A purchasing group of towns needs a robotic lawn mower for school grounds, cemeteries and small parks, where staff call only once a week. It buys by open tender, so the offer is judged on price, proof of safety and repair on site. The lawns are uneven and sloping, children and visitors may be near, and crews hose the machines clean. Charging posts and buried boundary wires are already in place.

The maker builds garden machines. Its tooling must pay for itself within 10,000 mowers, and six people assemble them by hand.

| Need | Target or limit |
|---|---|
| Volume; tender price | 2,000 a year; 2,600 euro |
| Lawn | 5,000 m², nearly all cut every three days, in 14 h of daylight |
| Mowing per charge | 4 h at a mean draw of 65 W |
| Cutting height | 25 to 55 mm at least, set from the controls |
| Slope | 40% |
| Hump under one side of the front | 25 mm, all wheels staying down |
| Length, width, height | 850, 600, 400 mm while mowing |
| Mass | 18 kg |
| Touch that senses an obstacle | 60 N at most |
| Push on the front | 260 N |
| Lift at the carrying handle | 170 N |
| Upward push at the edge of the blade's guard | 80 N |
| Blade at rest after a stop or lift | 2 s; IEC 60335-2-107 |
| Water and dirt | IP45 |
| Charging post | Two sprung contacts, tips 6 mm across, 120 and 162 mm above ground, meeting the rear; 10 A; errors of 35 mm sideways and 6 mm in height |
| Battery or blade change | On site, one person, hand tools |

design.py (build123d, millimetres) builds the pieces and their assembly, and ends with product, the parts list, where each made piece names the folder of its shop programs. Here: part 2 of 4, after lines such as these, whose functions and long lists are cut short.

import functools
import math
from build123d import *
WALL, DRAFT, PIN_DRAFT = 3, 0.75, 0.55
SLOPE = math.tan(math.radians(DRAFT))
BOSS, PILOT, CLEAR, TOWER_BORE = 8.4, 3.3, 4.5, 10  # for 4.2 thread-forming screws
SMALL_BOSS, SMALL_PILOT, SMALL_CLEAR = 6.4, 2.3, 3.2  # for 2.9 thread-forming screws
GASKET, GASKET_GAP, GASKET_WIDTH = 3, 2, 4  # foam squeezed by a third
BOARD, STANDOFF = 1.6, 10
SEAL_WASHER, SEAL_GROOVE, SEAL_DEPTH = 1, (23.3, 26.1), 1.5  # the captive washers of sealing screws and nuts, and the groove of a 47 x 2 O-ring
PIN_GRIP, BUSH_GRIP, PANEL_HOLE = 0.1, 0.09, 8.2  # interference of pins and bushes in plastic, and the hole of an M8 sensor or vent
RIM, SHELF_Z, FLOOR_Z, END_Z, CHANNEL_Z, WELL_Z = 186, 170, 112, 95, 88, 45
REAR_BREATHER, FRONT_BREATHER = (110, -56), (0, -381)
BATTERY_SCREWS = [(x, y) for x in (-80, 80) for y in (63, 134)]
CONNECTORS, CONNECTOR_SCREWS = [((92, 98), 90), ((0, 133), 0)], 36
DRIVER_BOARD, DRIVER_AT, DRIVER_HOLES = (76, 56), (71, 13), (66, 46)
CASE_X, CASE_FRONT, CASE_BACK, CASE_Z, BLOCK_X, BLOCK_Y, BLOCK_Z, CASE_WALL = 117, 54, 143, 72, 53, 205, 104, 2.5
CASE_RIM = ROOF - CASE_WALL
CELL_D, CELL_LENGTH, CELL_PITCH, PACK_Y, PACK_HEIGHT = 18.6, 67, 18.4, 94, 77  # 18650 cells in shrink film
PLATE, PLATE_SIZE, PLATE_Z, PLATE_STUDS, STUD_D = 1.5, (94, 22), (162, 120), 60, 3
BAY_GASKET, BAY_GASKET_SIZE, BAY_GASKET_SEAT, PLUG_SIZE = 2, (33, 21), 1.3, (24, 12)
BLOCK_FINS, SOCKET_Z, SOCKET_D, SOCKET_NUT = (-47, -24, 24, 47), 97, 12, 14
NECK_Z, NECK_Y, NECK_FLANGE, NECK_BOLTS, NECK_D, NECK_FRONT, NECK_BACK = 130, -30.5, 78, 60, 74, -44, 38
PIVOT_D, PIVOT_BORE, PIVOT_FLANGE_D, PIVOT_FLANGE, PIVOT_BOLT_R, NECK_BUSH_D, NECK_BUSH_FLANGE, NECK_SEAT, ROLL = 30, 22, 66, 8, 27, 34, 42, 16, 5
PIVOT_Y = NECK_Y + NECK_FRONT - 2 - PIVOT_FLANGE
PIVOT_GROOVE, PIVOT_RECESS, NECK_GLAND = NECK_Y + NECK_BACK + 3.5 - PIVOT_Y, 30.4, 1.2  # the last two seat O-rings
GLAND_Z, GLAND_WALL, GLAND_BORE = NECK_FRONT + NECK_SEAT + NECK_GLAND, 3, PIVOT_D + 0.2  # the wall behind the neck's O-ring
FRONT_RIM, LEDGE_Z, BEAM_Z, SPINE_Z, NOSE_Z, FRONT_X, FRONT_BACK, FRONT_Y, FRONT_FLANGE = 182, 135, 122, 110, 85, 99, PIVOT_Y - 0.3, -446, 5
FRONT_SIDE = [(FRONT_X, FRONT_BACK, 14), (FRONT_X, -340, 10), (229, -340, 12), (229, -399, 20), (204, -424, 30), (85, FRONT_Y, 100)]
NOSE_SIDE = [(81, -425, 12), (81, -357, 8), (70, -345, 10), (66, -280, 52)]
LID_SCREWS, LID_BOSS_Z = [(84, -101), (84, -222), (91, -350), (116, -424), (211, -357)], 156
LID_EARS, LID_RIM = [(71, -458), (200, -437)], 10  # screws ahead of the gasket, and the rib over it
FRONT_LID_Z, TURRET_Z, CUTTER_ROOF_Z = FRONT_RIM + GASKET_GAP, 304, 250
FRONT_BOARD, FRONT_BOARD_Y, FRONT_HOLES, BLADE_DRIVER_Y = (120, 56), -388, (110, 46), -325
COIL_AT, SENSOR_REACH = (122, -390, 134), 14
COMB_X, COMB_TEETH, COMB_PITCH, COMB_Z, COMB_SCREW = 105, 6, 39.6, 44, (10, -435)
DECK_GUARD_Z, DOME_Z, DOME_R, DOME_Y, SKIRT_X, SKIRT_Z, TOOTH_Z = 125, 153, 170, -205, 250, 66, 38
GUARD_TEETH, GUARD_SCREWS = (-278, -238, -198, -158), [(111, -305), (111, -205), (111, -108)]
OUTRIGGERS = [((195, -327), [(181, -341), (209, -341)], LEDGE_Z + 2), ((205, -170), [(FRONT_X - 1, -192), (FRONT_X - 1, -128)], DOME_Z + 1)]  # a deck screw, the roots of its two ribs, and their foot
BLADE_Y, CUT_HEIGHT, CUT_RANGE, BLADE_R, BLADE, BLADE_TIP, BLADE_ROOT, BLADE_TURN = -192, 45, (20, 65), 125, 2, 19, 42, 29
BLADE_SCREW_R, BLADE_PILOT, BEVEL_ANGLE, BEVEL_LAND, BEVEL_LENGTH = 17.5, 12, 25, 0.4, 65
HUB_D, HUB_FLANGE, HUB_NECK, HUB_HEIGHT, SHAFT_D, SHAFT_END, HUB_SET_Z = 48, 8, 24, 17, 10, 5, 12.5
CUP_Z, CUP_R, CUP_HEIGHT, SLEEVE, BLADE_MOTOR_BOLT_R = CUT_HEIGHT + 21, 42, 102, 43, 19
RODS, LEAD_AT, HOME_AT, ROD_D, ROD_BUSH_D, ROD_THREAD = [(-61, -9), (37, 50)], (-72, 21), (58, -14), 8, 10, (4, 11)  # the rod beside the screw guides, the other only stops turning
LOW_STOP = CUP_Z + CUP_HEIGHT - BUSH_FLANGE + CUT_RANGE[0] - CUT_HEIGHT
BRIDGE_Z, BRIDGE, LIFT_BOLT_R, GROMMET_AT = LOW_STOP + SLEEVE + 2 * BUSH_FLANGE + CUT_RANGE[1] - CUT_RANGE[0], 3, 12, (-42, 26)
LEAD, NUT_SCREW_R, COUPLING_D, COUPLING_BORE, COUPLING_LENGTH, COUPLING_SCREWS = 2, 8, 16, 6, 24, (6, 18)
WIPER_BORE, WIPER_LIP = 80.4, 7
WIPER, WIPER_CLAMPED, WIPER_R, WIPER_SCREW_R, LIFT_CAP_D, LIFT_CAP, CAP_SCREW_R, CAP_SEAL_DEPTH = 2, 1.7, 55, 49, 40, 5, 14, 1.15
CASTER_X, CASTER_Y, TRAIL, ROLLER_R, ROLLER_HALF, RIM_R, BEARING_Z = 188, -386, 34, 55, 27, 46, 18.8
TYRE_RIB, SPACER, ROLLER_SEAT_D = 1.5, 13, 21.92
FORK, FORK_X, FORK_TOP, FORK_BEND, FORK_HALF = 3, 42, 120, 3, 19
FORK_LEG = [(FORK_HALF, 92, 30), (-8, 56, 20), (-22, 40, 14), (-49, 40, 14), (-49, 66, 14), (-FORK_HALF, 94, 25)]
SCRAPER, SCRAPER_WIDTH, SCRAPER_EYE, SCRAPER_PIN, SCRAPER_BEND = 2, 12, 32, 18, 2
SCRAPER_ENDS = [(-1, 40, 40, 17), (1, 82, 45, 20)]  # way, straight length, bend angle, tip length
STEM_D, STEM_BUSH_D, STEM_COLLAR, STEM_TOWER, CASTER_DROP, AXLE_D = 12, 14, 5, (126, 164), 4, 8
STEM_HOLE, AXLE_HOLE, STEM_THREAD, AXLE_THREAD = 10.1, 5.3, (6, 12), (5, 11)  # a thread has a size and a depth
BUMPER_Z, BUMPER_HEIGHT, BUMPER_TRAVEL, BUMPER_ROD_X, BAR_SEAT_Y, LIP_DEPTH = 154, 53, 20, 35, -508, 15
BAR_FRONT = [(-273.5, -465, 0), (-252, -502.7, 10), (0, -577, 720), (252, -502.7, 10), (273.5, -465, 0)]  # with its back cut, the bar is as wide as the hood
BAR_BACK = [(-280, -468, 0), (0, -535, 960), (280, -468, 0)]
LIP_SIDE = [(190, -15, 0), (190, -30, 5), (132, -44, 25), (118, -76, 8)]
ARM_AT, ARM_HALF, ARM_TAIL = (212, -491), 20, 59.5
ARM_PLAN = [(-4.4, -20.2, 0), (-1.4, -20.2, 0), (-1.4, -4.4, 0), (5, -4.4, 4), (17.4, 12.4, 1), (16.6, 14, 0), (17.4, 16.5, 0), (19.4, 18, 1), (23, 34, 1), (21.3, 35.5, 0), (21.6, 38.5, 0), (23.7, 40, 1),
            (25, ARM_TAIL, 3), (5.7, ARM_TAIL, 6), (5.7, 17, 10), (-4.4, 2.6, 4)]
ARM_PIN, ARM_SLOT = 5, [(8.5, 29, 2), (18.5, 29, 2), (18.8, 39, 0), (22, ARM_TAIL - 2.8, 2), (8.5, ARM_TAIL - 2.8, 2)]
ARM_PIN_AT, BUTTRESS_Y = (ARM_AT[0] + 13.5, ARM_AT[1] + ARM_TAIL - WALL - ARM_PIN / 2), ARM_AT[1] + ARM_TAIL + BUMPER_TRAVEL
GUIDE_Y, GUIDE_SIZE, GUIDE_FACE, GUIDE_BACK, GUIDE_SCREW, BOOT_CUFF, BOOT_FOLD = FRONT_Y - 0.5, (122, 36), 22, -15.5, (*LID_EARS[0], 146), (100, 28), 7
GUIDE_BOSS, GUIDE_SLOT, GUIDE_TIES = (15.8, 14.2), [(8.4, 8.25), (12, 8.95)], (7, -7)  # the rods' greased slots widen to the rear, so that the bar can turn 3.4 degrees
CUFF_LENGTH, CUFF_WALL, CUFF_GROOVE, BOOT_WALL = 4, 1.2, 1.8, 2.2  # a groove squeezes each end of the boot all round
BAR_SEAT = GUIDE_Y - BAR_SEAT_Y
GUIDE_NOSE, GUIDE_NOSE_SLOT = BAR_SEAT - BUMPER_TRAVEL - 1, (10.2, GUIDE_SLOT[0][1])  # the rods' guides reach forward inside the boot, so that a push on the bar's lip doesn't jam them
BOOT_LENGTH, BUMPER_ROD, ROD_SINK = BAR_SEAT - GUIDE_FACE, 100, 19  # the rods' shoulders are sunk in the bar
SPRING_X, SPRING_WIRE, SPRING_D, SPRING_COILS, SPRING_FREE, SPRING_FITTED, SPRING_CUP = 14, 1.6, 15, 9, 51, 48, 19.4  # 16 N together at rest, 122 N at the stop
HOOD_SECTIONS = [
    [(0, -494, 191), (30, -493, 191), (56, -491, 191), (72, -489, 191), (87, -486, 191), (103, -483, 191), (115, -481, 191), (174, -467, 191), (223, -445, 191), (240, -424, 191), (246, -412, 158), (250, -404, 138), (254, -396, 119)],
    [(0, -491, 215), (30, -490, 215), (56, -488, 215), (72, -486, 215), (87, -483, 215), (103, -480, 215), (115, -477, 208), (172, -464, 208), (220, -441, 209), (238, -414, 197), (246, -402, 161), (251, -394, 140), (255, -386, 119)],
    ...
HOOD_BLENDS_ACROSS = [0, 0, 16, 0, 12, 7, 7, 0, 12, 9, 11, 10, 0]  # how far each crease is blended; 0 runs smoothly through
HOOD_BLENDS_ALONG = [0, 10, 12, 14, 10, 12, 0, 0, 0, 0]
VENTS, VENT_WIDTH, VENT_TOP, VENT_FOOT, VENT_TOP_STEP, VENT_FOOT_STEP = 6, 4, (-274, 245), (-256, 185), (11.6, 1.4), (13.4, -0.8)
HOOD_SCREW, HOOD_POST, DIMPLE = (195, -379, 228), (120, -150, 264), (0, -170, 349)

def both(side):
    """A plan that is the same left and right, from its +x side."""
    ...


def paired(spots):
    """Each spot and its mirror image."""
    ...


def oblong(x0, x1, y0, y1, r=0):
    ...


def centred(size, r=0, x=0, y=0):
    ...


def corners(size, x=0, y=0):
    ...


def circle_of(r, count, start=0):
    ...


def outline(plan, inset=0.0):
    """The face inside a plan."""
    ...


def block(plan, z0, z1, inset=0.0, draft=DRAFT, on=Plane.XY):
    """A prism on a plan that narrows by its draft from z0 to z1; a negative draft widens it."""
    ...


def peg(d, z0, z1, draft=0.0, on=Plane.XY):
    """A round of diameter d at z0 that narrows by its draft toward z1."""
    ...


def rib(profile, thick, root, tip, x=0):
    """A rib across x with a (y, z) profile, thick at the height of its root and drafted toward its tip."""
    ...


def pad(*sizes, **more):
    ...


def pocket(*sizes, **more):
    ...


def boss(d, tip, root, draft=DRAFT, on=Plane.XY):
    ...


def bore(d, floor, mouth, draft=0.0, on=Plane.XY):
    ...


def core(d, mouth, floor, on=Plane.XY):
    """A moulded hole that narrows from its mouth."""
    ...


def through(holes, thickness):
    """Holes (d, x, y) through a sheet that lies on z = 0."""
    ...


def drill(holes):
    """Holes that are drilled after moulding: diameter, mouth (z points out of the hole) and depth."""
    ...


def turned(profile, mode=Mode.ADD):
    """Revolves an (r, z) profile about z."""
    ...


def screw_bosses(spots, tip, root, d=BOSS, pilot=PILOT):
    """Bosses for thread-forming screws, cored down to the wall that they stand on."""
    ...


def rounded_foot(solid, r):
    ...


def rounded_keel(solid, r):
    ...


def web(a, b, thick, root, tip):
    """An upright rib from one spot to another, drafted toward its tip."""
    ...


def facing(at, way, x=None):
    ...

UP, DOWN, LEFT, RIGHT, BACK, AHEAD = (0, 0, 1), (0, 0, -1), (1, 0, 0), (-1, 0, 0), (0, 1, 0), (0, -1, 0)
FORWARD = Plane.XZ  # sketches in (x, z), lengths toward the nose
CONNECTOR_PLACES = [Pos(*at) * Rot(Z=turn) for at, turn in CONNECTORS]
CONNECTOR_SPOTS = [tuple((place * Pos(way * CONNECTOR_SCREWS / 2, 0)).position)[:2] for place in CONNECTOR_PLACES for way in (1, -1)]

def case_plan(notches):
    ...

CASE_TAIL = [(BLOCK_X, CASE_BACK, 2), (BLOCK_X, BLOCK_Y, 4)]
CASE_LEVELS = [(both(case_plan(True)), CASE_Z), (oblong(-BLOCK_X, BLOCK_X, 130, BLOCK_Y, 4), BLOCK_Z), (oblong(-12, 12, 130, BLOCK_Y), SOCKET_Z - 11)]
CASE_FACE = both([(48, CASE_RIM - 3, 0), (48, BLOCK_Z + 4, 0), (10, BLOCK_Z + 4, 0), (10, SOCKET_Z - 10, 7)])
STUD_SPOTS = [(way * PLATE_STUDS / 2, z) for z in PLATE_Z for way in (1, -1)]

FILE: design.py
PACK_SIZE = (6 * CELL_PITCH + CELL_D, 2 * CELL_PITCH + CELL_D)


def case_holes():
    return [Pos(x, 0, z) * peg(d, -BLOCK_Y - 2, -BLOCK_Y + 6, on=FORWARD) for d, x, z in [(SOCKET_D, 0, SOCKET_Z), *((4.8, x, z) for x, z in STUD_SPOTS)]]


def make_battery_case():
    floor = CASE_Z + CASE_WALL
    with BuildPart() as case:
        body, tail, trench = (block(plan, CASE_RIM, z) for plan, z in CASE_LEVELS)
        add([body, rounded_foot(tail, 2.8), rounded_keel(trench, 7)])
        pad(both(case_plan(False) + CASE_TAIL), CASE_RIM - WALL, CASE_RIM, -0.3, 0)
        pad(CASE_FACE, -BLOCK_Y - 0.3, -BLOCK_Y + 2, draft=0, on=FORWARD)
        add([rib([(CASE_BACK - 3, BLOCK_Z + 1, 0), (BLOCK_Y - 6, BLOCK_Z + 1, 0), (BLOCK_Y - 22, CASE_Z + 1, 4), (CASE_BACK - 3, CASE_Z + 1, 0)], 2.2, BLOCK_Z + 1, CASE_Z, x) for x in BLOCK_FINS])
        body, tail, trench = (block(plan, CASE_RIM, z + CASE_WALL, CASE_WALL) for plan, z in CASE_LEVELS)
        add([body, tail, rounded_keel(trench, 7 - CASE_WALL)], mode=Mode.SUBTRACT)
        # Two cheeks hold the service socket's nut by its flats
        add([block(oblong(way * (SOCKET_NUT / 2 + 0.05), way * 9.6, BLOCK_Y - 10, BLOCK_Y - 2), SOCKET_Z - 6.5, BLOCK_Z + CASE_WALL, draft=PIN_DRAFT) for way in (1, -1)])
        # A fence round the cells
        fence = centred(PACK_SIZE, CELL_D / 2, 0, PACK_Y)
        add(block(fence, floor - 0.5, floor + 14, -2) - block(fence, floor - 0.5, floor + 14, -0.1, -DRAFT))
        with Locations(*BATTERY_SCREWS):
            bore(5.5, CASE_RIM - WALL, CASE_RIM)
        add(case_holes(), mode=Mode.SUBTRACT)
    return case.part


def make_battery_lid():
    """Its origin is on the case's rim."""
    tail = oblong(CASE_WALL - BLOCK_X, BLOCK_X - CASE_WALL, 150, BLOCK_Y - CASE_WALL, 2)
    reach = CASE_Z + CASE_WALL + PACK_HEIGHT + 4 - CASE_RIM
    with BuildPart() as lid:
        pad(both(case_plan(False) + CASE_TAIL), 0, CASE_WALL, -0.3, 0)
        fillet(lid.faces().sort_by(Axis.Z)[-1].edges(), 1.5)
        # A lip that finds the case, and ribs that press the pad onto the cells
        add(block(tail, 0, -3, 0.2) - block(tail, 0, -3, 1.8, -DRAFT))
        add([block(centred((100, 2), 0, 0, PACK_Y + y), 0, reach, draft=PIN_DRAFT) for y in (-14, 14)])
        with Locations(*BATTERY_SCREWS):
            bore(5.5, 0, CASE_WALL)
        with Locations(*CONNECTOR_PLACES):
            pocket(centred(PLUG_SIZE, 1), 0, CASE_WALL, -0.2, 0)
            pocket(centred(BAY_GASKET_SIZE, 4), CASE_WALL - BAY_GASKET_SEAT, CASE_WALL, -0.2, 0)
        screw_bosses(CONNECTOR_SPOTS, -8, 0, SMALL_BOSS, SMALL_PILOT)
    return lid.part


def make_bay_gasket():
    """Seals a battery plug against the bay's roof."""
    with BuildPart() as gasket:
        pad(centred(BAY_GASKET_SIZE, 4), 0, BAY_GASKET, draft=0)
        pocket(centred(PLUG_SIZE, 1), 0, BAY_GASKET, -0.1, 0)
    return gasket.part


PLATE_PLAN = centred(PLATE_SIZE, 5)


def make_charging_plate():
    with BuildPart() as plate:
        pad(PLATE_PLAN, 0, PLATE, draft=0)
    return plate.part


def make_cell_pack():
    with BuildPart() as pack:
        with BuildSketch():
            with GridLocations(CELL_PITCH, CELL_PITCH, 7, 3):
                Circle(CELL_D / 2)
            Rectangle(6 * CELL_PITCH + 8, 2 * CELL_PITCH + 8)
        extrude(amount=CELL_LENGTH)
        pad(centred((116, 44), 3), CELL_LENGTH, PACK_HEIGHT, draft=0)
    return pack.part


def make_connector(plug):
    """A blind-mate pair with a tapered nose and a funnel. The plug's flange is at z = -2 to 0; the socket's is at 0 to 2."""
    with BuildPart() as half:
        pad(centred((CONNECTOR_SCREWS + 8, 14), 3), 0, -2 if plug else 2, draft=0)
        pad(centred(PLUG_SIZE, 1), *((-8, 13.5) if plug else (-8, 8)), draft=0)
        if plug:
            pad(centred((19, 7), 1.5), 13.5, 18, draft=0)
            pad(centred((19, 7), 1.5), 18, 20, draft=25)
        else:
            pocket(centred((19.3, 7.3), 1.5), -8, -1, draft=0)
            pocket(centred((19.3, 7.3), 1.5), -6, -8, draft=-30)
        with GridLocations(CONNECTOR_SCREWS, 0, 2, 1):
            bore(SMALL_CLEAR, -2, 2)
    return half.part


# Neck

STOP_RIB = ROLL + math.degrees(math.asin((8.5 / 2 + 1.1) / PIVOT_BOLT_R))  # the pivot's screw heads swing between these ribs


def make_neck(bored=True):
    r, shroud = NECK_BUSH_D / 2, NECK_D / 2
    with BuildPart() as neck:
        turned([(r - 0.2, NECK_FRONT), (r + 3, NECK_FRONT), (r + 3.5, -4), (r + 3.5, 0), (r + 3, NECK_BACK), (r - 0.2, NECK_BACK),
                (r - 0.9, GLAND_Z + GLAND_WALL), (GLAND_BORE / 2 - 0.4, GLAND_Z + GLAND_WALL), (GLAND_BORE / 2 - 0.4, GLAND_Z), (r - 0.4, GLAND_Z)])
        add(block(centred((NECK_FLANGE, NECK_FLANGE), 8), 0, -4) - peg(2 * r + 4, 0, -4))
        turned([(shroud - 2.9, NECK_FRONT - 8), (shroud - 0.7, NECK_FRONT - 8), (shroud, -3), (shroud - 3.6, -3)])
        with Locations(*(Rot(Z=45 + 90 * k + way * STOP_RIB) for k in range(4) for way in (1, -1))):
            pad(oblong(r + 2, shroud - 2, -1.1, 1.1), NECK_FRONT - 1, -3, draft=-PIN_DRAFT)
        with Locations(*corners((NECK_BOLTS, NECK_BOLTS))):
            bore(5.5, -4, 0)
        turned(oblong(*SEAL_GROOVE, -SEAL_DEPTH, 0), Mode.SUBTRACT)
        bore(NECK_BUSH_FLANGE + 0.6, NECK_FRONT, NECK_FRONT - 2)
        if bored:
            bore(NECK_BUSH_D, GLAND_Z, NECK_FRONT)
            bore(GLAND_BORE, GLAND_Z + GLAND_WALL, GLAND_Z)
            bore(NECK_BUSH_D, NECK_BACK - NECK_SEAT, NECK_BACK)
    return neck.part


PIVOT_PROFILE = [(PIVOT_FLANGE_D / 2 - 0.5, 0), (PIVOT_FLANGE_D / 2, 0.5), (PIVOT_FLANGE_D / 2, PIVOT_FLANGE - 0.5), (PIVOT_FLANGE_D / 2 - 0.5, PIVOT_FLANGE), (PIVOT_D / 2 - 0.04, PIVOT_FLANGE),
                 (PIVOT_D / 2 - 0.04, PIVOT_GROOVE + 4), (PIVOT_D / 2 - 1.14, PIVOT_GROOVE + 7)]  # a 20 degree lead-in for the O-ring
CIRCLIP_GROOVE = (28.6, 1.6)  # DIN 471 for a 30 shaft


def make_pivot():
    with BuildPart() as pivot:
        r, top = PIVOT_BORE / 2, PIVOT_PROFILE[-1][1]
        turned([(r, SEAL_DEPTH), (PIVOT_RECESS / 2, SEAL_DEPTH), (PIVOT_RECESS / 2, 0), *PIVOT_PROFILE, (r + 1, top), (r, top - 1)])
        turned(oblong(CIRCLIP_GROOVE[0] / 2, PIVOT_D, PIVOT_GROOVE, PIVOT_GROOVE + CIRCLIP_GROOVE[1]), Mode.SUBTRACT)
        with PolarLocations(PIVOT_BOLT_R, 4, 45):
            bore(5.5, 0, PIVOT_FLANGE)
    return pivot.part


# Front module

FRONT_PLAN = both(FRONT_SIDE)
LEAD_SPOT, HOME_SPOT, *ROD_SPOTS = [(x, BLADE_Y + y) for x, y in (LEAD_AT, HOME_AT, *RODS)]
FRONT_LEVELS = [
    (FRONT_PLAN, LEDGE_Z),
    (both(NOSE_SIDE), NOSE_Z),
    (both([(150, -372, 4), (150, -404, 4), (60, -412, 0)]), BEAM_Z),
    (both([(58, FRONT_BACK, 0), (66, -130, 40), (80, BLADE_Y, 90), (64, -258, 40), (60, -320, 0)]), SPINE_Z),
    (centred((47, 47), 23, *LEAD_SPOT), SPINE_Z),
    (both([(42, FRONT_BACK, 0), (38, -112, 10), (14, -128, 10)]), CHANNEL_Z + 2),
]
PIVOT_PAD, GUIDE_PAD = oblong(-36, 36, CHANNEL_Z + 4, FRONT_RIM - WALL), oblong(-62, 62, LEDGE_Z + 1, FRONT_RIM - WALL)
CASTER_SPOTS = paired([(CASTER_X, CASTER_Y)])
WIPER_SPOTS = circle_of(WIPER_SCREW_R, 4, 20)
CAP_SPOTS = [(LEAD_SPOT[0] + way * CAP_SCREW_R, LEAD_SPOT[1]) for way in (1, -1)]
DECK_SCREWS = [spot for spot, roots, foot in OUTRIGGERS]
FRONT_BOARD_SPOTS = corners(FRONT_HOLES, 0, FRONT_BOARD_Y) + corners(DRIVER_HOLES, 0, BLADE_DRIVER_Y)
# Hall switches: the seat of each one's screw, and the way that it looks. Each senses one pole along its length, so it opens as the middle of a ring magnet passes it
SENSORS = [((CASTER_X - 26, CASTER_Y, 166), 0), ((26 - CASTER_X, CASTER_Y, 166), 180), ((BUMPER_ROD_X + 24.5, -425.5, 151), 180), ((-BUMPER_ROD_X - 24.5, -425.5, 151), 0),
           ((HOME_SPOT[0], HOME_SPOT[1] - 10, 134), 90)]
CLIP_D, CLIP_REACH, CLIPS = 8.4, 10, [(-35, -283, 126), (10, -273, 150)]  # clips of the harness and of the blade motor's loop


def pivot_holes():
    return [Pos(x, 0, NECK_Z + z) * peg(d, -PIVOT_Y - 2, -PIVOT_Y + 6, on=FORWARD) for d, x, z in [(PIVOT_BORE + 2, 0, 0), *((5.5, x, z) for x, z in circle_of(PIVOT_BOLT_R, 4, 45))]]


def guide_holes():
    ways = [block(centred(GUIDE_BOSS, 7, x, BUMPER_Z), -GUIDE_Y - 6, -GUIDE_Y + 2, -0.55, 0, FORWARD) for x in (BUMPER_ROD_X, -BUMPER_ROD_X)]
    return ways + [Pos(0, 0, BUMPER_Z + z) * peg(CLEAR, -GUIDE_Y - 4.6, -GUIDE_Y + 2, on=FORWARD) for z in GUIDE_TIES]


STEM_SEATS = [(STEM_BUSH_D, Pos(x, y, STEM_TOWER[1]), STEM_TOWER[1] - STEM_TOWER[0] + 1) for x, y in CASTER_SPOTS]


def make_front_chassis(drilled=True):
    under_rim, floor, deck, (stem_foot, stem_top) = FRONT_RIM - WALL, SPINE_Z + WALL, DECK_GUARD_Z + WALL, STEM_TOWER
    with BuildPart() as room:
        add([block(plan, FRONT_RIM, z + WALL, WALL) for plan, z in FRONT_LEVELS])
        # What towers, collars and bosses keep of the room
        keeps = [Pos(x, y) * peg(TOWER_BORE + 2 * WALL, LID_BOSS_Z, LEDGE_Z, -DRAFT) for x, y in paired(LID_SCREWS)]
        keeps += [Pos(x, y) * peg(20.4, stem_top, LEDGE_Z, -DRAFT) for x, y in CASTER_SPOTS]
        keeps += [Pos(x, y) * Rot(Z=turn) * rib([(-24, LEDGE_Z, 0), (24, LEDGE_Z, 0), (9, stem_top - 2, 0), (-9, stem_top - 2, 0)], 2.4, LEDGE_Z, stem_top) for x, y in CASTER_SPOTS for turn in (45, -45)]
        keeps += [Pos(0, BLADE_Y) * peg(2 * CUP_R + 5, floor + 10, SPINE_Z, -DRAFT), Pos(*LEAD_SPOT) * peg(24.5, SPINE_Z + 9, SPINE_Z, -DRAFT)]
        keeps += [Pos(x, y) * peg(ROD_D + 7, LOW_STOP, SPINE_Z, -DRAFT) for x, y in ROD_SPOTS]
        keeps += [Pos(x, y) * peg(SMALL_BOSS, floor + 8, SPINE_Z, -DRAFT) for x, y in [*CAP_SPOTS, *((x, BLADE_Y + y) for x, y in WIPER_SPOTS)]]
        keeps += [Pos(x, y) * peg(BOSS, LEDGE_Z + 17, LEDGE_Z, -DRAFT) for x, y in paired([COMB_SCREW])]
        gusset = rib([(FRONT_X - 21, SPINE_Z, 0), (FRONT_X, SPINE_Z, 0), (FRONT_X, under_rim, 0), (FRONT_X - 8, under_rim, 0), (FRONT_X - 20.5, LEDGE_Z + 8, 0)], 3, SPINE_Z, under_rim)
        keeps += [Pos(0, y) * Rot(Z=turn) * gusset for x, y in OUTRIGGERS[1][1] for turn in (90, -90)]
        small = [*((x, y, NOSE_Z + WALL + STANDOFF) for x, y in FRONT_BOARD_SPOTS), *paired([COIL_AT]), *(at for at, turn in SENSORS), *CLIPS]
        keeps += [Pos(x, y) * peg(SMALL_BOSS, z, NOSE_Z, -PIN_DRAFT) for x, y, z in small]
        add(keeps, mode=Mode.SUBTRACT)
    with BuildPart() as chassis:
        add([block(plan, FRONT_RIM, z) for plan, z in FRONT_LEVELS])
        pad(FRONT_PLAN, under_rim, FRONT_RIM, -FRONT_FLANGE, 0)
        pad(PIVOT_PAD, -PIVOT_Y, -PIVOT_Y + 2.5, draft=0, on=FORWARD)
        pad(GUIDE_PAD, -GUIDE_Y - 2, -GUIDE_Y, draft=0, on=FORWARD)
        with Locations(*CASTER_SPOTS):
            boss(21, stem_foot, LEDGE_Z + 1)
        # Ears with hanging bosses for the guards and the bumper guide
        hangers = [*((x, y, DOME_Z) for x, y in paired(GUARD_SCREWS)), *paired([GUIDE_SCREW])]
        add([block(centred((18, 18), 6, x, y), under_rim, FRONT_RIM, draft=0) for x, y, z in hangers])
        add([Pos(x, y) * peg(BOSS, z, under_rim + 1, -DRAFT) for x, y, z in hangers])
        # Outriggers that hold the guards' decks
        add([Pos(x, y) * peg(BOSS, deck, FRONT_RIM, -DRAFT) for x, y in paired(DECK_SCREWS)])
        add([web((way * x, y), (way * root[0], root[1]), 3, FRONT_RIM, foot) for (x, y), roots, foot in OUTRIGGERS for root in roots for way in (1, -1)])
        # Each front corner: an ear for the lid's screw and the arm's pin, and a braced buttress behind the arm
        for way in (1, -1):
            pad([(way * x, y, r) for x, y, r in [(188, -420, 0), (192, -444, 6), (232.5, -444, 7), (235.5, BUTTRESS_Y + 2, 0), (228, -392, 0), (188, -392, 0)]], under_rim, FRONT_RIM, draft=0)
            add([web((way * x0, BUTTRESS_Y + WALL / 2 + y0), (way * x1, BUTTRESS_Y + WALL / 2 + y1), WALL, FRONT_RIM, LEDGE_Z + 1) for x0, y0, x1, y1 in ((210, 0, 236, 0), (234.5, 0.5, 224, 14))])
        add([Pos(x, y) * peg(d, z, under_rim + 1, -DRAFT) for d, spot, z in ((BOSS, LID_EARS[1], FRONT_RIM - 16), (11, ARM_PIN_AT, FRONT_RIM - 10.5)) for x, y in paired([spot])])
        add(room.part, mode=Mode.SUBTRACT)
        add(block(FRONT_PLAN, FRONT_RIM, FRONT_RIM + 1.5, GASKET_WIDTH - FRONT_FLANGE + 0.3, 0) - block(FRONT_PLAN, FRONT_RIM, FRONT_RIM + 1.5, 1.5, 0))
        holes = [Pos(x, y) * peg(PILOT, z, z + 17 if (abs(x), y) in LID_EARS else under_rim, PIN_DRAFT) for x, y, z in hangers]
        holes += [Pos(x, y) * peg(PILOT, FRONT_RIM, FRONT_RIM - 13.5, PIN_DRAFT) for x, y in paired(LID_EARS)]
        holes += [Pos(x, y) * peg(ARM_PIN - PIN_GRIP, FRONT_RIM, FRONT_RIM - 10.5) for x, y in paired([ARM_PIN_AT])]
        holes += [Pos(x, y) * hole for x, y in paired(DECK_SCREWS) for hole in (peg(PILOT, deck, deck + 18, PIN_DRAFT), peg(5, FRONT_RIM, deck + 18, PIN_DRAFT))]
        holes += [Pos(x, y) * hole for x, y in paired(LID_SCREWS) for hole in (peg(TOWER_BORE, LID_BOSS_Z - WALL, LEDGE_Z - 1, -DRAFT), peg(CLEAR, LID_BOSS_Z - WALL, LID_BOSS_Z))]
        holes += [Pos(x, y) * peg(STEM_BUSH_D - 0.3, stem_top, stem_foot, PIN_DRAFT) for x, y in CASTER_SPOTS]
        holes += [Pos(0, BLADE_Y) * peg(2 * CUP_R + 1, floor + 10, SPINE_Z, -DRAFT), *(Pos(*LEAD_SPOT) * peg(d, SPINE_Z, SPINE_Z + depth) for d, depth in ((22.8, CAP_SEAL_DEPTH), (19.2, 6), (15.5, 9)))]
        holes += [Pos(x, y) * hole for x, y in ROD_SPOTS for hole in (peg(ROD_D + 0.1, floor, LOW_STOP), peg(4.5, SPINE_Z, floor))]
        holes += [Pos(x, y) * peg(SMALL_PILOT, SPINE_Z, floor + 6, PIN_DRAFT) for x, y in [*CAP_SPOTS, *((x, BLADE_Y + y) for x, y in WIPER_SPOTS)]]
        holes += [Pos(x, y) * peg(PILOT, LEDGE_Z, LEDGE_Z + 14.5, PIN_DRAFT) for x, y in paired([COMB_SCREW])]
        holes += [Pos(x, y) * peg(SMALL_PILOT, z, z - 10, PIN_DRAFT) for x, y, z in small]
        add([*holes, *pivot_holes(), *guide_holes()], mode=Mode.SUBTRACT)
        if drilled:
            drill(STEM_SEATS)
    return chassis.part


def make_front_gasket():
    with BuildPart() as gasket:
        pad(FRONT_PLAN, 0, GASKET, -FRONT_FLANGE, 0)
        pocket(FRONT_PLAN, 0, GASKET, GASKET_WIDTH - FRONT_FLANGE, 0)
    return gasket.part

def make_front_lid():
    """Closes the chassis over the cutter and carries the hood."""
    top = FRONT_LID_Z + WALL
    towers = [([(-99, -194, 20), (-99, -146, 20), (-48, -118, 20), (74, -118, 20), (74, -264, 20), (-54, -264, 20)], CUTTER_ROOF_Z), (oblong(-95, -24, -194, -148, 22), TURRET_Z)]
    with BuildPart() as lid:
        pad(FRONT_PLAN, FRONT_LID_Z, top, -FRONT_FLANGE, 0)
        add([block(centred((50, 30), 12, x * 0.92, y), FRONT_LID_Z, top, draft=0) for x, y, z in paired([HOOD_POST])])
        # Ears that are screwed down on spacers, and a rim over the gasket, keep the nose's seal squeezed
        add([block(centred((15, 21), 7, x, y + 3), FRONT_LID_Z, top, draft=0) for x, y in paired(LID_EARS)])
        add([Pos(x, y) * peg(10, FRONT_RIM, FRONT_LID_Z) for x, y in paired(LID_EARS)])
        rim = block(FRONT_PLAN, top, top + LID_RIM, -4.2) - block(FRONT_PLAN, top, top + LID_RIM, -1.6, -DRAFT)
        add(rim & block(oblong(-260, 260, -480, -320), top, top + LID_RIM, draft=45))
        add([block(plan, FRONT_LID_Z, z) for plan, z in towers])
        add([Pos(x, y) * peg(TOWER_BORE + 2 * WALL, z, FRONT_LID_Z + 1, -DRAFT) for x, y, z in paired([HOOD_POST])])
        pedestal = HOOD_SCREW[2] - 18
        with Locations(*paired([HOOD_SCREW[:2]])):
            boss(22, pedestal, FRONT_LID_Z + 1, 6)
            bore(16.6, pedestal - WALL, FRONT_LID_Z, 6)
        screw_bosses(paired([HOOD_SCREW[:2]]), HOOD_SCREW[2], pedestal)
        add([block(oblong(-190, 190, y - 1.1, y + 1.1), top - 1, top + 9) for y in (-352, -410)])
        add([block(plan, FRONT_LID_Z, z - WALL, WALL) for plan, z in towers], mode=Mode.SUBTRACT)
        add([Pos(x, y) * hole for x, y, z in paired([HOOD_POST]) for hole in (peg(TOWER_BORE, z - WALL, FRONT_LID_Z, -DRAFT), peg(CLEAR, z - WALL, z))], mode=Mode.SUBTRACT)
        screw_bosses(paired(LID_SCREWS), LID_BOSS_Z, FRONT_LID_Z)
        with Locations(*paired(LID_EARS)):
            bore(CLEAR, FRONT_RIM, top)
        with Locations(FRONT_BREATHER):
            bore(PANEL_HOLE, FRONT_LID_Z, top)
    return lid.part


def blended(points, blends, steps):
    """Points along a smooth curve that follows a polygon and turns each corner within its blend."""
    poles = [points[0]]
    for a, b, c, r in zip(points, points[1:], points[2:], blends[1:]):
        ease = lambda to: b + (to - b) * (r / ((3 * r) ** 3 + (to - b).length ** 3) ** (1 / 3))
        poles += [ease(a), b, ease(c)] if r else [b]
    poles = [poles[0] * 2 - poles[1], *poles, points[-1], points[-1] * 2 - poles[-1]]
    at = lambda k, t: (poles[k] * (1 - t) ** 3 + poles[k + 1] * (3 * t ** 3 - 6 * t * t + 4) + poles[k + 2] * (3 * t * (1 + t - t * t) + 1) + poles[k + 3] * t ** 3) / 6
    return [at(k, i / steps) for k in range(len(poles) - 3) for i in range(steps)] + [points[-1]]


@functools.cache
def hood_skins():
    """The outer face through the hood's sections, and the inner face one wall below it."""
    sections = [[Vector(-x, y, z) for x, y, z in half[:0:-1]] + [Vector(point) for point in half] for half in HOOD_SECTIONS]
    across = [blended(section, HOOD_BLENDS_ACROSS[:0:-1] + HOOD_BLENDS_ACROSS, 3) for section in sections]
    outer = [blended(list(line), HOOD_BLENDS_ALONG, 4) for line in zip(*across)]
    run = lambda line, k: line[min(k + 2, len(line) - 1)] - line[max(k - 2, 0)]
    inner = [[point - run(ring, i).cross(run(line, j)).normalized() * WALL for j, (point, ring) in enumerate(zip(line, zip(*outer)))] for i, line in enumerate(outer)]
    inner = [[*line[:-1], line[-1] - Vector(0, 0.8, 0)] for line in inner]
    return [Face.make_surface_from_array_of_points(skin, tol=0.25, min_deg=3) for skin in (outer, inner)]


def vent_slots(way):
    ends = [(Vector(VENT_TOP) + Vector(VENT_TOP_STEP) * k, Vector(VENT_FOOT) + Vector(VENT_FOOT_STEP) * k) for k in range(VENTS)]
    sides = [(a, b, (b - a).normalized().cross(Vector(0, 0, VENT_WIDTH / 2))) for a, b in ends]
    return [block([(p.X, p.Y, VENT_WIDTH / 2 - 0.1) for p in (a + n, b + n, b - n, a - n)], way * 172, way * 320, draft=0, on=Plane.YZ) for a, b, n in sides]


def in_hood_wall(x, y):
    """The plane in the middle of the hood's wall over a spot."""
    point, normal = hood_skins()[0].find_intersection_points(Axis((x, y, 0), UP))[0]
    normal *= math.copysign(1, normal.Z)
    return Plane(point - normal * WALL / 2, z_dir=normal)


def make_hood():
    outer, inner = hood_skins()
    rims = [Face.make_surface_from_curves(edge, min(inner.edges(), key=lambda other: (other.center() - edge.center()).length)) for edge in outer.edges()]
    with BuildPart() as hood:
        add(Solid(Shell([outer, inner, *rims])).fix())
        for d, spot in ((16, HOOD_SCREW), (BOSS, HOOD_POST)):
            add([(Pos(x, y) * peg(d, z, z + 50, -DRAFT)).split(in_hood_wall(x, y), Keep.BOTTOM) for x, y, z in paired([spot])])
        with Locations(*paired([HOOD_SCREW])):
            bore(11, WALL, 12, 1)
            bore(CLEAR, -1, WALL + 1)
        with Locations(*paired([HOOD_POST])):
            core(PILOT, 0, 36)
        add(Pos(DIMPLE) * (peg(22, -1.2, 3) - peg(16, -1.2, 3)), mode=Mode.SUBTRACT)  # the ring round the sprue's mark
        add([*vent_slots(1), *vent_slots(-1)], mode=Mode.SUBTRACT)
    return hood.part


SKIRT_PLANE = Plane((SKIRT_X - WALL - 0.3 + DECK_GUARD_Z * SLOPE, 0, 0), (0, 1, 0), (1, 0, SLOPE))  # the skirt's drafted inside


@functools.cache
def make_left_guard():
    inner, deck_top, back = FRONT_X + 1.5, DECK_GUARD_Z + WALL, GUARD_TEETH[-1] + 5
    bulge = DOME_R / math.cos(math.radians(26))
    ring = [(bulge * math.cos(math.radians(26)), DOME_Y + way * bulge * math.sin(math.radians(26)), DOME_R - 56) for way in (-1, 1)]
    dome = [(inner, -336, 4), (inner + 16, -331, 8), *ring, (inner + 16, -83, 8), (inner, -78, 4)]
    deck = [(inner + 8, -331, 0), (inner + 20, -334, 0), (222, -334, 10), (228, -308, 8), (SKIRT_X, -298, 0), (SKIRT_X, back, 0), (178, back, 12), (158, -114, 40), (inner + 20, -81, 0), (inner + 8, -83, 0)]
    arches = [corner for a, b in zip(GUARD_TEETH, GUARD_TEETH[1:]) for corner in ((a + 5, TOOTH_Z, 1), (a + 6, 76, 13), (b - 6, 76, 13), (b - 5, TOOTH_Z, 1))]
    skirt = [(-297, deck_top - 1, 0), (-297, SKIRT_Z, 0), (GUARD_TEETH[0] - 6, SKIRT_Z, 3), (GUARD_TEETH[0] - 5, TOOTH_Z, 1), *arches, (back + 22, TOOTH_Z, 1), (back + 22, TOOTH_Z + 5, 1), (back - 0.5, TOOTH_Z + 5, 2), (back - 0.5, deck_top - 1, 0)]
    rays = [(r, Pos(0, DOME_Y) * Rot(Z=4.4 * k) * Pos(r, 0)) for r in range(110, 165, 10) for k in range(-12, 13)]
    rays = [(r, at) for r, at in rays if at.position.X > inner + 8 and outline(dome, 9).is_inside(at.position) and all((at.position - Vector(spot)).length > 11 for spot in [*GUARD_SCREWS, HOOD_POST[:2]])]
    deck_holes = [(236 - 10 * column, -292 + 11 * row + 5.5 * (column % 2)) for column in range(5) for row in range(11 - 2 * column)]
    with BuildPart() as guard:
        pad(deck, DECK_GUARD_Z, deck_top, draft=0)
        pad(dome, DECK_GUARD_Z, DOME_Z, draft=2)
        pocket(dome, DECK_GUARD_Z, DOME_Z - WALL, WALL, 2)
        # Skirt with its comb and foot, two ribs behind each tooth, a return at each end, and a rim along the deck's rear edge
        pad(skirt, 0, WALL, draft=0, on=SKIRT_PLANE)
        pad(oblong(back - 8, back + 21, TOOTH_Z + 0.3, TOOTH_Z + 4.7, 1), WALL, 12, draft=1, on=SKIRT_PLANE)
        gusset = lambda top, foot, r=0: [(SKIRT_X - top, DECK_GUARD_Z + 1, 0), (SKIRT_X - 1.5, DECK_GUARD_Z + 1, 0), (SKIRT_X - 0.5, TOOTH_Z + 4, 0), (SKIRT_X - foot, TOOTH_Z + 4, r)]
        ribs = [*((tooth + way * 3.3, gusset(12, 5)) for tooth in GUARD_TEETH[:-1] for way in (1, -1)), (GUARD_TEETH[-1] - 3.3, gusset(12, 5)), (back - 2.2, gusset(44, 28, 12))]
        add([Pos(0, y) * Rot(Z=-90) * rib(profile, 3, DECK_GUARD_Z + 1, TOOTH_Z) for y, profile in ribs])
        rim = block(deck, DECK_GUARD_Z, DECK_GUARD_Z - 4, 0.3) - block(deck, DECK_GUARD_Z, DECK_GUARD_Z - 4, 2.5, -DRAFT)
        add(rim & block(oblong(inner + 28, SKIRT_X - 35, back - 9, 0), DECK_GUARD_Z, DECK_GUARD_Z - 4))
        pad([(SKIRT_X - 1.5, -296.8, 0), (SKIRT_X - 1.5, -293.2, 0), (232, -300.8, 0), (233.4, -304, 0)], DECK_GUARD_Z + 1, SKIRT_Z + 2, draft=PIN_DRAFT)
        holes = [at * (peg(6, DOME_Z - WALL, DOME_Z) if r < 160 else block(centred((9, 7.5), 2.5), DOME_Z - WALL, DOME_Z, draft=0)) for r, at in rays]
        holes += [Pos(x, y) * peg(6.5, DECK_GUARD_Z, deck_top) for x, y in deck_holes if all(abs(y - tooth) > 9 or x < 230 for tooth in GUARD_TEETH)]
        holes += [Pos(x, y) * peg(CLEAR, DECK_GUARD_Z, deck_top) for x, y in DECK_SCREWS]
        holes.append(Pos(*HOOD_POST[:2]) * peg(9.5, DOME_Z - WALL, DOME_Z))  # lets a driver reach the hood's screw
        add([*holes, *(Pos(x, y) * peg(CLEAR, DOME_Z - WALL, DOME_Z) for x, y in GUARD_SCREWS)], mode=Mode.SUBTRACT)
    return guard.part


def make_right_guard():
    with BuildPart() as guard:
        add(mirror(make_left_guard(), Plane.YZ, mode=Mode.PRIVATE))
    return guard.part


COMB_HOLES = [(CLEAR, Pos(x, y, LEDGE_Z), WALL + 2) for x, y in paired([COMB_SCREW])]


def make_front_comb(drilled=True):
    teeth = [(k - (COMB_TEETH - 1) / 2) * COMB_PITCH for k in range(COMB_TEETH)]
    arches = [corner for a, b in zip(teeth, teeth[1:]) for corner in ((a + 5, COMB_Z, 1), (a + 6, 72, 13), (b - 6, 72, 13), (b - 5, COMB_Z, 1))]
    back = -FRONT_Y - WALL
    with BuildPart() as comb:
        pad([(-COMB_X + 1, COMB_Z, 1), *arches, (COMB_X - 1, COMB_Z, 1), (COMB_X, 110, 20), (78, LEDGE_Z, 3), (-78, LEDGE_Z, 3), (-COMB_X, 110, 20)], back, back + WALL, draft=0, on=FORWARD)
        pad(oblong(-74, 74, LEDGE_Z - 3.2, LEDGE_Z), back, 428, draft=PIN_DRAFT, on=FORWARD)
        # Ribs behind the teeth; the inner ones lean on the chassis
        taper = block([(-back - 1, COMB_Z, 0), (5 - back, COMB_Z, 0), (20 - back, NOSE_Z, 0), (20 - back, 110, 0), (-back - 1, 110, 0)], -COMB_X, COMB_X, draft=0, on=Plane.YZ)
        add([block(oblong(x + way * 3.6 - 1, x + way * 3.6 + 1, COMB_Z + 1.5, 108), back, back - (6 if abs(x) > 2 * COMB_PITCH else 18.7), draft=PIN_DRAFT, on=FORWARD) & taper for x in teeth for way in (1, -1)])
        if drilled:
            drill(COMB_HOLES)
    return comb.part


# Bumper

def bar_back(ahead=0):
    """All that lies behind the bar's curved back, or behind a line so far ahead of it."""
    return block([*BAR_BACK, (280, -400, 0), (-280, -400, 0)], -120, 60, -ahead, 0)


def bar_form(inset):
    half = BUMPER_HEIGHT / 2
    with BuildPart() as form:
        pad(BAR_FRONT, -40, 40, inset, 0)
        add(block(oblong(-300, 300, -half, half), 460, 560, inset - 0.25, on=FORWARD), mode=Mode.INTERSECT)
        fillet([edge for face in form.faces() if abs(face.normal_at().Z) > 0.9 for edge in face.edges() if edge.center().Y < -480], 5 - inset)
        add(block(both(LIP_SIDE), 470, 540, inset, on=FORWARD) & bar_back(LIP_DEPTH - inset))
        add(bar_back(), mode=Mode.SUBTRACT)
    return form.part


BAR_HOLES = [(CLEAR, facing((x, y, -BUMPER_HEIGHT / 2), DOWN), WALL + 2) for x, y in paired([ARM_AT])]


def cuff_groove(root, tip, on=Plane.XY):
    """The two walls that squeeze an end of the boot."""
    cuff = centred(BOOT_CUFF, 6)
    return [block(cuff, root, tip, inset, PIN_DRAFT, on) - block(cuff, root, tip, inset + CUFF_WALL, -PIN_DRAFT, on) for inset in (0, -CUFF_GROOVE - CUFF_WALL)]


def make_bumper_bar(drilled=True):
    """Its origin is at the height of its middle."""
    seat, spring_seat, frame = -BAR_SEAT_Y, GUIDE_FACE + SPRING_FITTED - GUIDE_Y, centred(BOOT_CUFF, 6)
    with BuildPart() as room:
        add(bar_form(WALL))
        # Bosses of the rods and springs, the boot's seat and cross ribs
        add([Pos(X=way * x) * peg(d, seat, 560, -PIN_DRAFT, FORWARD) for d, x in ((15, BUMPER_ROD_X), (SPRING_CUP, SPRING_X)) for way in (1, -1)], mode=Mode.SUBTRACT)
        add(block(frame, seat, 560, -CUFF_GROOVE - CUFF_WALL, -PIN_DRAFT, FORWARD) - block(frame, seat, 560, CUFF_WALL, PIN_DRAFT, FORWARD), mode=Mode.SUBTRACT)
        forks = paired([(ARM_AT[0] + ARM_PLAN[0][0] - 1.1,), (ARM_AT[0] + ARM_PLAN[1][0] + 1.1,)])  # they keep the arms from turning
        add([block(oblong(x - 0.8, x + 0.8, -30, 30), 7 - ARM_AT[1], 520, draft=-PIN_DRAFT, on=FORWARD) for x, in forks], mode=Mode.SUBTRACT)
        add([block(oblong(x - 0.8, x + 0.8, -80, 30), 470, 560, draft=-PIN_DRAFT, on=FORWARD) for x in (-150, -85, 85, 150)], mode=Mode.SUBTRACT)
    with BuildPart() as bar:
        add(bar_form(0))
        add(room.part, mode=Mode.SUBTRACT)
        add(cuff_groove(seat, seat - CUFF_LENGTH, FORWARD))
        with Locations((BUMPER_ROD_X, 0, 0), (-BUMPER_ROD_X, 0, 0)):
            bore(8.1, seat, seat + ROD_SINK, on=FORWARD)
            bore(7, seat + ROD_SINK, seat + 33, on=FORWARD)
        with Locations((SPRING_X, 0, 0), (-SPRING_X, 0, 0)):
            bore(SPRING_D + 0.6, spring_seat, seat, PIN_DRAFT, FORWARD)
            core(SPRING_D - 2 * SPRING_WIRE + 0.6, spring_seat, seat + 34, FORWARD)
        if drilled:
            drill(BAR_HOLES)
    return bar.part


def make_bumper_arm():
    with BuildPart() as arm:
        for way in (1, -1):
            pad(ARM_PLAN, 0, way * ARM_HALF)
            pocket([(5.5, 1.1, 1), (13.6, 12, 4), (18, 26.5, 1), (8.5, 26.5, 1), (8.5, 16, 8), (1.6, 5.8, 1)], way * ARM_HALF, way * 1.2)
            pocket(ARM_SLOT, way * ARM_HALF, 0)
            pocket(oblong(-5, 0, -22, -5), way * (ARM_HALF - 1), way * ARM_HALF, draft=0)  # the tongue clears the bar's drafted walls
            core(PILOT, way * ARM_HALF, way * 1.2)
    return arm.part


EAR_HOLES = [(5, facing((x, z - BUMPER_Z, GUIDE_Y - y), (0, 1, 0)), WALL + 2) for x, y, z in paired([GUIDE_SCREW])]


def make_bumper_guide(drilled=True):
    box, ear = centred(GUIDE_SIZE, 6), GUIDE_SCREW[2] - BUMPER_Z
    slot = Solid.make_loft([(Pos(Z=z) * outline(centred(size, size[1] / 2 - 0.15))).outer_wire() for size, z in zip(GUIDE_SLOT, (GUIDE_FACE, GUIDE_BACK))], ruled=True)
    with BuildPart() as guide:
        pad(box, GASKET_GAP, GUIDE_FACE)
        pad(oblong(-GUIDE_SCREW[0] - 8, GUIDE_SCREW[0] + 8, ear - 3.2, ear), GASKET_GAP, 19, draft=PIN_DRAFT)
        pocket(box, GASKET_GAP, GUIDE_FACE - WALL, WALL)
        add(cuff_groove(GUIDE_FACE, GUIDE_FACE + CUFF_LENGTH))
        # Bosses and ribs that bear on the chassis inside the gasket, the rods' guides, and the springs' cups, which stop a square blow
        screw_bosses([(0, y) for y in GUIDE_TIES], 0, GUIDE_FACE - WALL)
        add([block(centred((2, 24), 0, x), 0, GUIDE_FACE - 2, draft=-PIN_DRAFT) for x in (52, SPRING_X, -SPRING_X, -52)])
        with Locations((BUMPER_ROD_X, 0), (-BUMPER_ROD_X, 0)):
            for end in (GUIDE_BACK, GUIDE_NOSE):
                pad(centred(GUIDE_BOSS, 7), end, GUIDE_FACE - 1, draft=-PIN_DRAFT)
            add(slot, mode=Mode.SUBTRACT)
            pocket(centred(GUIDE_NOSE_SLOT, GUIDE_NOSE_SLOT[1] / 2 - 0.15), GUIDE_FACE, GUIDE_NOSE, draft=-PIN_DRAFT)
        with Locations((SPRING_X, 0), (-SPRING_X, 0)):
            boss(SPRING_CUP, BAR_SEAT - BUMPER_TRAVEL, GUIDE_FACE - 1)
            bore(SPRING_D + 0.6, GUIDE_FACE, BAR_SEAT, PIN_DRAFT)
        if drilled:
            drill(EAR_HOLES)
    return guide.part


def make_guide_gasket():
    """Seals the bumper guide against the chassis."""
    with BuildPart() as gasket:
        pad(centred(GUIDE_SIZE, 6), 0, GASKET, draft=0)
        pocket(centred(GUIDE_SIZE, 6), 0, GASKET, GASKET_WIDTH, 0)
    return gasket.part


def boot_form(wall):
    pitch = (BOOT_LENGTH - 2 * CUFF_LENGTH) / 6
    folds = [(0, 0), (CUFF_LENGTH, 0), *((CUFF_LENGTH + pitch * k + crest, BOOT_FOLD * (k % 2)) for k in range(1, 6) for crest in (-0.4, 0.4)), (BOOT_LENGTH - CUFF_LENGTH, 0), (BOOT_LENGTH, 0)]
    return Solid.make_loft([(Pos(Z=z) * outline(centred(BOOT_CUFF, 6), BOOT_WALL - CUFF_GROOVE - out - wall)).outer_wire() for z, out in folds], ruled=True)


def make_bumper_boot():
    with BuildPart() as boot:
        add(boot_form(BOOT_WALL))
        add(boot_form(0), mode=Mode.SUBTRACT)
    return boot.part


def make_bumper_spring():
    return make_ring(SPRING_D - 2 * SPRING_WIRE, SPRING_D, SPRING_FITTED)


# Casters

AXLE_HALF = FORK_X - FORK
STEM_PROFILE = [(4.6, -2.8), (4.95, -2.45), (4.95, 0), (10.5, 0), (11, 0.5), (11, STEM_COLLAR), (STEM_D / 2 - 0.03, STEM_COLLAR),
                (STEM_D / 2 - 0.03, STEM_TOWER[1] + CASTER_DROP - FORK_TOP + 0.5), (STEM_D / 2 - 0.53, STEM_TOWER[1] + CASTER_DROP - FORK_TOP + 1)]
AXLE_PROFILE = [(AXLE_D / 2 - 0.4, -AXLE_HALF), (AXLE_D / 2 - 0.005, 0.4 - AXLE_HALF), (AXLE_D / 2 - 0.005, AXLE_HALF - 0.4), (AXLE_D / 2 - 0.4, AXLE_HALF)]


def tapped_hole(d, face, way, depth):
    """A hole at the major diameter, with its tap drill and that drill's point beyond it."""
    pitch = {3: 0.5, 4: 0.7, 5: 0.8, 6: 1}[d]
    core, drilled = (d - pitch) / 2, depth + 3 * pitch
    turned([(0, face), (d / 2, face), (d / 2, face + way * depth), (core, face + way * depth), (core, face + way * drilled), (0, face + way * (drilled + 0.6 * core))], Mode.SUBTRACT)


def spindle(profile, thread, depth):
    """A turned piece that is tapped at both ends."""
    foot, top = profile[0][1], profile[-1][1]
    with BuildPart() as piece:
        turned([(0, foot), *profile, (0, top)])
        tapped_hole(thread, foot, 1, depth)
        tapped_hole(thread, top, -1, depth)
    return piece.part


def make_caster_stem():
    return spindle(STEM_PROFILE, *STEM_THREAD)


def make_caster_axle():
    return spindle(AXLE_PROFILE, *AXLE_THREAD)


def make_caster_fork():
    with BuildPart() as fork:
        pad(both([(FORK_X, 30, 0), (FORK_X, FORK_TOP, FORK_BEND + FORK)]), -60, 60, draft=0, on=FORWARD)
        pocket(both([(AXLE_HALF, 20, 0), (AXLE_HALF, FORK_TOP - FORK, FORK_BEND)]), -60, 60, draft=0, on=FORWARD)
        add(block([(FORK_HALF, FORK_TOP + 1, 0), *FORK_LEG, (-FORK_HALF, FORK_TOP + 1, 0)], -50, 50, draft=0, on=Plane.YZ), mode=Mode.INTERSECT)
        bore(STEM_HOLE, FORK_TOP - FORK, FORK_TOP)
        for d, y in ((AXLE_HOLE, -TRAIL), (3, SCRAPER_PIN - TRAIL)):
            with Locations((0, y, ROLLER_R)):
                bore(d, -FORK_X, FORK_X, on=Plane.YZ)
    return fork.part


SCRAPER_HOLES = [(AXLE_HOLE, 0, 0), (3.2, SCRAPER_PIN, 0), (3.2, -SCRAPER_PIN, 0)]


def make_caster_scraper():
    """A strip along x with an eye on the axle; z = 0 lies on the fork, and both ends turn in toward the roller."""
    def edge(z, r):
        ends = [(way * length, way, math.radians(angle), tip) for way, length, angle, tip in SCRAPER_ENDS]
        bent = [[(x + way * (r * math.sin(a) + tip * math.cos(a)), r * math.cos(a) - SCRAPER_BEND - tip * math.sin(a), 0), (x + way * r * math.tan(a / 2), z, r)] for x, way, a, tip in ends]
        return bent[0] + bent[1][::-1]
    with BuildPart() as scraper:
        pad(edge(0, SCRAPER_BEND) + edge(SCRAPER, SCRAPER_BEND + SCRAPER)[::-1], -SCRAPER_WIDTH / 2, SCRAPER_WIDTH / 2, draft=0, on=FORWARD)
        boss(SCRAPER_EYE, 0, SCRAPER, 0)
        through(SCRAPER_HOLES, SCRAPER)
    return scraper.part


def make_roller_half(bored=True):
    """Two of them trap the tyre's inner rib."""
    face, seat = ROLLER_HALF - 1, ROLLER_SEAT_D / 2 - (0 if bored else 0.4)
    with BuildPart() as half:
        turned([(RIM_R + 0.3, TYRE_RIB), (RIM_R - 0.1, face, 1), (20, face - 2, 6), (14, face), (seat + (0 if bored else 0.1), face), (seat, BEARING_Z), (8.5, BEARING_Z), (8.5, BEARING_Z - 2.5), (8.8, 0), (11.2, 0), (11.5, BEARING_Z - 2.5),
                (13.7, BEARING_Z - 2), (13.9, face - 4.6), (20, face - 4.6), (RIM_R - 2.7, face - 2.7), (RIM_R - 2.3, TYRE_RIB)])  # the seat of a 608 bearing
    return half.part


def make_roller_tyre():
    with BuildPart() as tyre:
        turned([(RIM_R - 0.3, -ROLLER_HALF, 0), (ROLLER_R - 3.5, -ROLLER_HALF, 3.5), (ROLLER_R + 1.38, 0, 86), (ROLLER_R - 3.5, ROLLER_HALF, 3.5), (RIM_R - 0.3, ROLLER_HALF, 0),
                (RIM_R - 0.3, TYRE_RIB, 0), (RIM_R - 3, TYRE_RIB, 0), (RIM_R - 3, -TYRE_RIB, 0), (RIM_R - 0.3, -TYRE_RIB, 0)])
    return tyre.part


# Cutter and lift

BLADE_ARM = [(math.sqrt(BLADE_R ** 2 - BLADE_TIP ** 2 / 4), way * BLADE_TIP / 2) for way in (-1, 1)]
BLADE_PLAN = [(*tuple(Vector(x, y).rotate(Axis.Z, 90 * k))[:2], r) for k in range(4) for x, y, r in [(*BLADE_ARM[0], 0), (*BLADE_ARM[1], 0), (*circle_of(BLADE_ROOT, 1, 45)[0], 12)]]
BLADE_HOLES = [(BLADE_PILOT + 0.2, 0, 0), *((5.5, x, y) for x, y in circle_of(BLADE_SCREW_R, 4, 45)), *((3, x, y) for x, y in circle_of(11, 4))]


def cutting_edges():
    """Both edges of each arm, with the steel on their left."""
    tips = [(Vector(BLADE_ARM[0][0], way * BLADE_TIP / 2), Vector(*circle_of(BLADE_ROOT, 1, way * 45)[0]), way) for way in (1, -1)]
    runs = [(tip - (root - tip).normalized() * 5, tip + (root - tip).normalized() * BEVEL_LENGTH)[::way] for tip, root, way in tips]
    return [(a.rotate(Axis.Z, 90 * k), b.rotate(Axis.Z, 90 * k)) for k in range(4) for a, b in runs]


def make_blade():
    wedge = [(0, BEVEL_LAND), (BLADE / math.tan(math.radians(BEVEL_ANGLE)), BEVEL_LAND + BLADE), (0, BEVEL_LAND + BLADE)]
    with BuildPart() as blade:
        pad(BLADE_PLAN, 0, BLADE, draft=0)
        add([block(wedge, 0, (b - a).length, draft=0, on=Plane(a, Vector(UP).cross(b - a), b - a)) for a, b in cutting_edges()], mode=Mode.SUBTRACT)
        through(BLADE_HOLES, BLADE)
    return blade.part


HUB_PROFILE = [(BLADE_PILOT / 2 - 0.4, -BLADE), (BLADE_PILOT / 2, 0.4 - BLADE), (BLADE_PILOT / 2, 0), (HUB_D / 2 - 0.5, 0), (HUB_D / 2, 0.5), (HUB_D / 2, HUB_FLANGE - 0.5), (HUB_D / 2 - 0.5, HUB_FLANGE),
               (HUB_NECK / 2, HUB_FLANGE), (HUB_NECK / 2, HUB_HEIGHT - 0.5), (HUB_NECK / 2 - 0.5, HUB_HEIGHT)]


def make_blade_hub():
    """z = 0 is the face that the blade lies on."""
    with BuildPart() as hub:
        turned([(0, -BLADE), *HUB_PROFILE, (0, HUB_HEIGHT)])
        bore(SHAFT_D, SHAFT_END, HUB_HEIGHT)
        bore(5.5, -BLADE, SHAFT_END)
        with PolarLocations(BLADE_SCREW_R, 4, 45):
            bore(5, 0, HUB_FLANGE)
        with Locations((0, 0, HUB_SET_Z)):
            bore(4, 0, HUB_NECK, on=Plane.YZ)
    return hub.part


def make_blade_motor():
    with BuildPart() as motor:
        turned([(SHAFT_D / 2 + 0.05, -2), (12.5, -2), (12.5, 0), (28.5, 0), (28.5, 70, 2), (24, 70), (24, 78, 2), (0, 78), (0, 40), (SHAFT_D / 2 + 0.05, 40)])
        with PolarLocations(BLADE_MOTOR_BOLT_R, 4):
            bore(4, 0, 9)
    return motor.part


BLADE_SHAFT_END = CUT_HEIGHT + BLADE + SHAFT_END - CUP_Z - WALL


def make_blade_motor_shaft():
    with BuildPart() as shaft:
        turned([(0, BLADE_SHAFT_END), (SHAFT_D / 2 - 0.5, BLADE_SHAFT_END), (SHAFT_D / 2 - 0.01, BLADE_SHAFT_END + 0.5), (SHAFT_D / 2 - 0.01, 39.95), (0, 39.95)])
        pocket(oblong(SHAFT_D / 2 - 1, 9, -6, 6), BLADE_SHAFT_END, -4, draft=0)
        bore(5, BLADE_SHAFT_END, BLADE_SHAFT_END + 14)
    return shaft.part


NUT_SPOTS = [(LEAD_AT[0], LEAD_AT[1] + way * NUT_SCREW_R) for way in (1, -1)]

SLEEVE_SEATS = [(ROD_BUSH_D, Pos(*RODS[0], CUP_HEIGHT + SLEEVE), SLEEVE + 1)]


def make_motor_cup(drilled=True):
    """Carries the blade motor, runs on one rod in a bushed sleeve and on the other in a slot, and hangs on the lead nut."""
    flange, r0 = CUP_HEIGHT + WALL, CUP_R - CUP_HEIGHT * SLOPE
    toward = lambda at: Rot(Z=math.degrees(math.atan2(at[1], at[0])))
    slot = Pos(RODS[1]) * toward([b - a for a, b in zip(*RODS)])  # along the line between the rods, so that their distance doesn't matter
    with BuildPart() as cup:
        turned([(0, 0), (26, 0), (26.2, -12), (28, -12), (28.3, 0), (r0, 0, 4), (CUP_R, CUP_HEIGHT), (CUP_R + 5, CUP_HEIGHT), (CUP_R + 5, flange), (CUP_R + 0.4, flange), (CUP_R + 0.1, flange + 16), (0, flange + 16)])
        add([toward(at) * block(oblong(0, math.hypot(*at) + half, -half, half, half - 1), CUP_HEIGHT, flange, draft=0) for at, half in ((LEAD_AT, 15), (HOME_AT, 9), *((rod, 12) for rod in RODS))])
        with Locations(RODS[0]):
            boss(15, CUP_HEIGHT + SLEEVE, flange - 1)
        with Locations(slot):
            pad(centred((19, 14.4), 7), flange - 1, flange + 7)
        add([toward(rod) * block(oblong(CUP_R - 2, math.hypot(*rod) - 6, -1.3, 1.3), flange - 1, flange + height) for rod, height in zip(RODS, (15, 6))])
        add([toward(LEAD_AT) * Rot(Z=-90) * rib([(34, flange - 1, 0), (74, flange - 1, 0), (42, flange + 15, 0), (34, flange + 15, 0)], 2.4, flange - 1, flange + 16, x) for x in (13.2, -13.2)])
        with Locations(HOME_AT):
            boss(13, flange + 2.5, flange - 1)
            bore(8.2, CUP_HEIGHT, flange)
        with Locations(*NUT_SPOTS):
            boss(5.6, CUP_HEIGHT - 6, CUP_HEIGHT + 1)
            core(SMALL_PILOT, flange, CUP_HEIGHT - 6)
        turned([(0, WALL), (r0 - WALL, WALL, 1.5), (CUP_R - 2.7, flange + 16), (0, flange + 16)], Mode.SUBTRACT)
        with Locations(RODS[0]):
            core(ROD_BUSH_D - 0.3, CUP_HEIGHT, CUP_HEIGHT + SLEEVE)
        with Locations(slot):
            pocket(centred((12, ROD_D + 0.3), 4), flange + 7, CUP_HEIGHT, draft=-PIN_DRAFT)
        with Locations(LEAD_AT):
            bore(10.3, CUP_HEIGHT, flange)
        with Locations(Rot(Z=BLADE_TURN)):
            pocket(oblong(25, 30, -3.5, 3.5, 1), -2, -13, draft=-DRAFT)  # lets a key reach the hub's set screw
        bore(25.2, 0, WALL)
        turned(oblong(*SEAL_GROOVE, WALL - SEAL_DEPTH, WALL), Mode.SUBTRACT)
        with PolarLocations(BLADE_MOTOR_BOLT_R, 4):
            bore(4.5, 0, WALL)
        if drilled:
            drill(SLEEVE_SEATS)
    return cup.part


def make_wiper():
    """A flange with a long lip that points down and inward."""
    r = WIPER_BORE / 2
    with BuildPart() as wiper:
        turned([(CUP_R + 0.5, WIPER), (WIPER_R, WIPER), (WIPER_R, 0), (CUP_R + WIPER, 0), (r + WIPER, -WIPER_LIP), (r, -WIPER_LIP)])
        with Locations(*WIPER_SPOTS):
            bore(SMALL_CLEAR, 0, WIPER)
    return wiper.part


def make_wiper_ring():
    with BuildPart() as ring:
        turned([(CUP_R + 2, 0), (WIPER_R, 0), (WIPER_R - 0.2, -5, 0.8), (WIPER_R - 2, -5), (WIPER_R - 2.2, -2), (CUP_R + 3.9, -2), (CUP_R + 3.7, -5), (CUP_R + 2.2, -5, 0.8)])
        with Locations(*WIPER_SPOTS):
            bore(SMALL_CLEAR, -2, 0)
    return ring.part


ROD_LENGTH = BRIDGE_Z - SPINE_Z - WALL
ROD_PROFILE = [(ROD_D / 2 - 0.4, 0), (ROD_D / 2 - 0.02, 0.4), (ROD_D / 2 - 0.02, ROD_LENGTH - 0.4), (ROD_D / 2 - 0.4, ROD_LENGTH)]


def make_guide_rod():
    return spindle(ROD_PROFILE, *ROD_THREAD)


BRIDGE_PLAN = [(-74, -19, 8), (-50, -19, 8), (-48, 10, 14), (46, 38, 8), (50, 64, 8), (-98, 38, 17)]
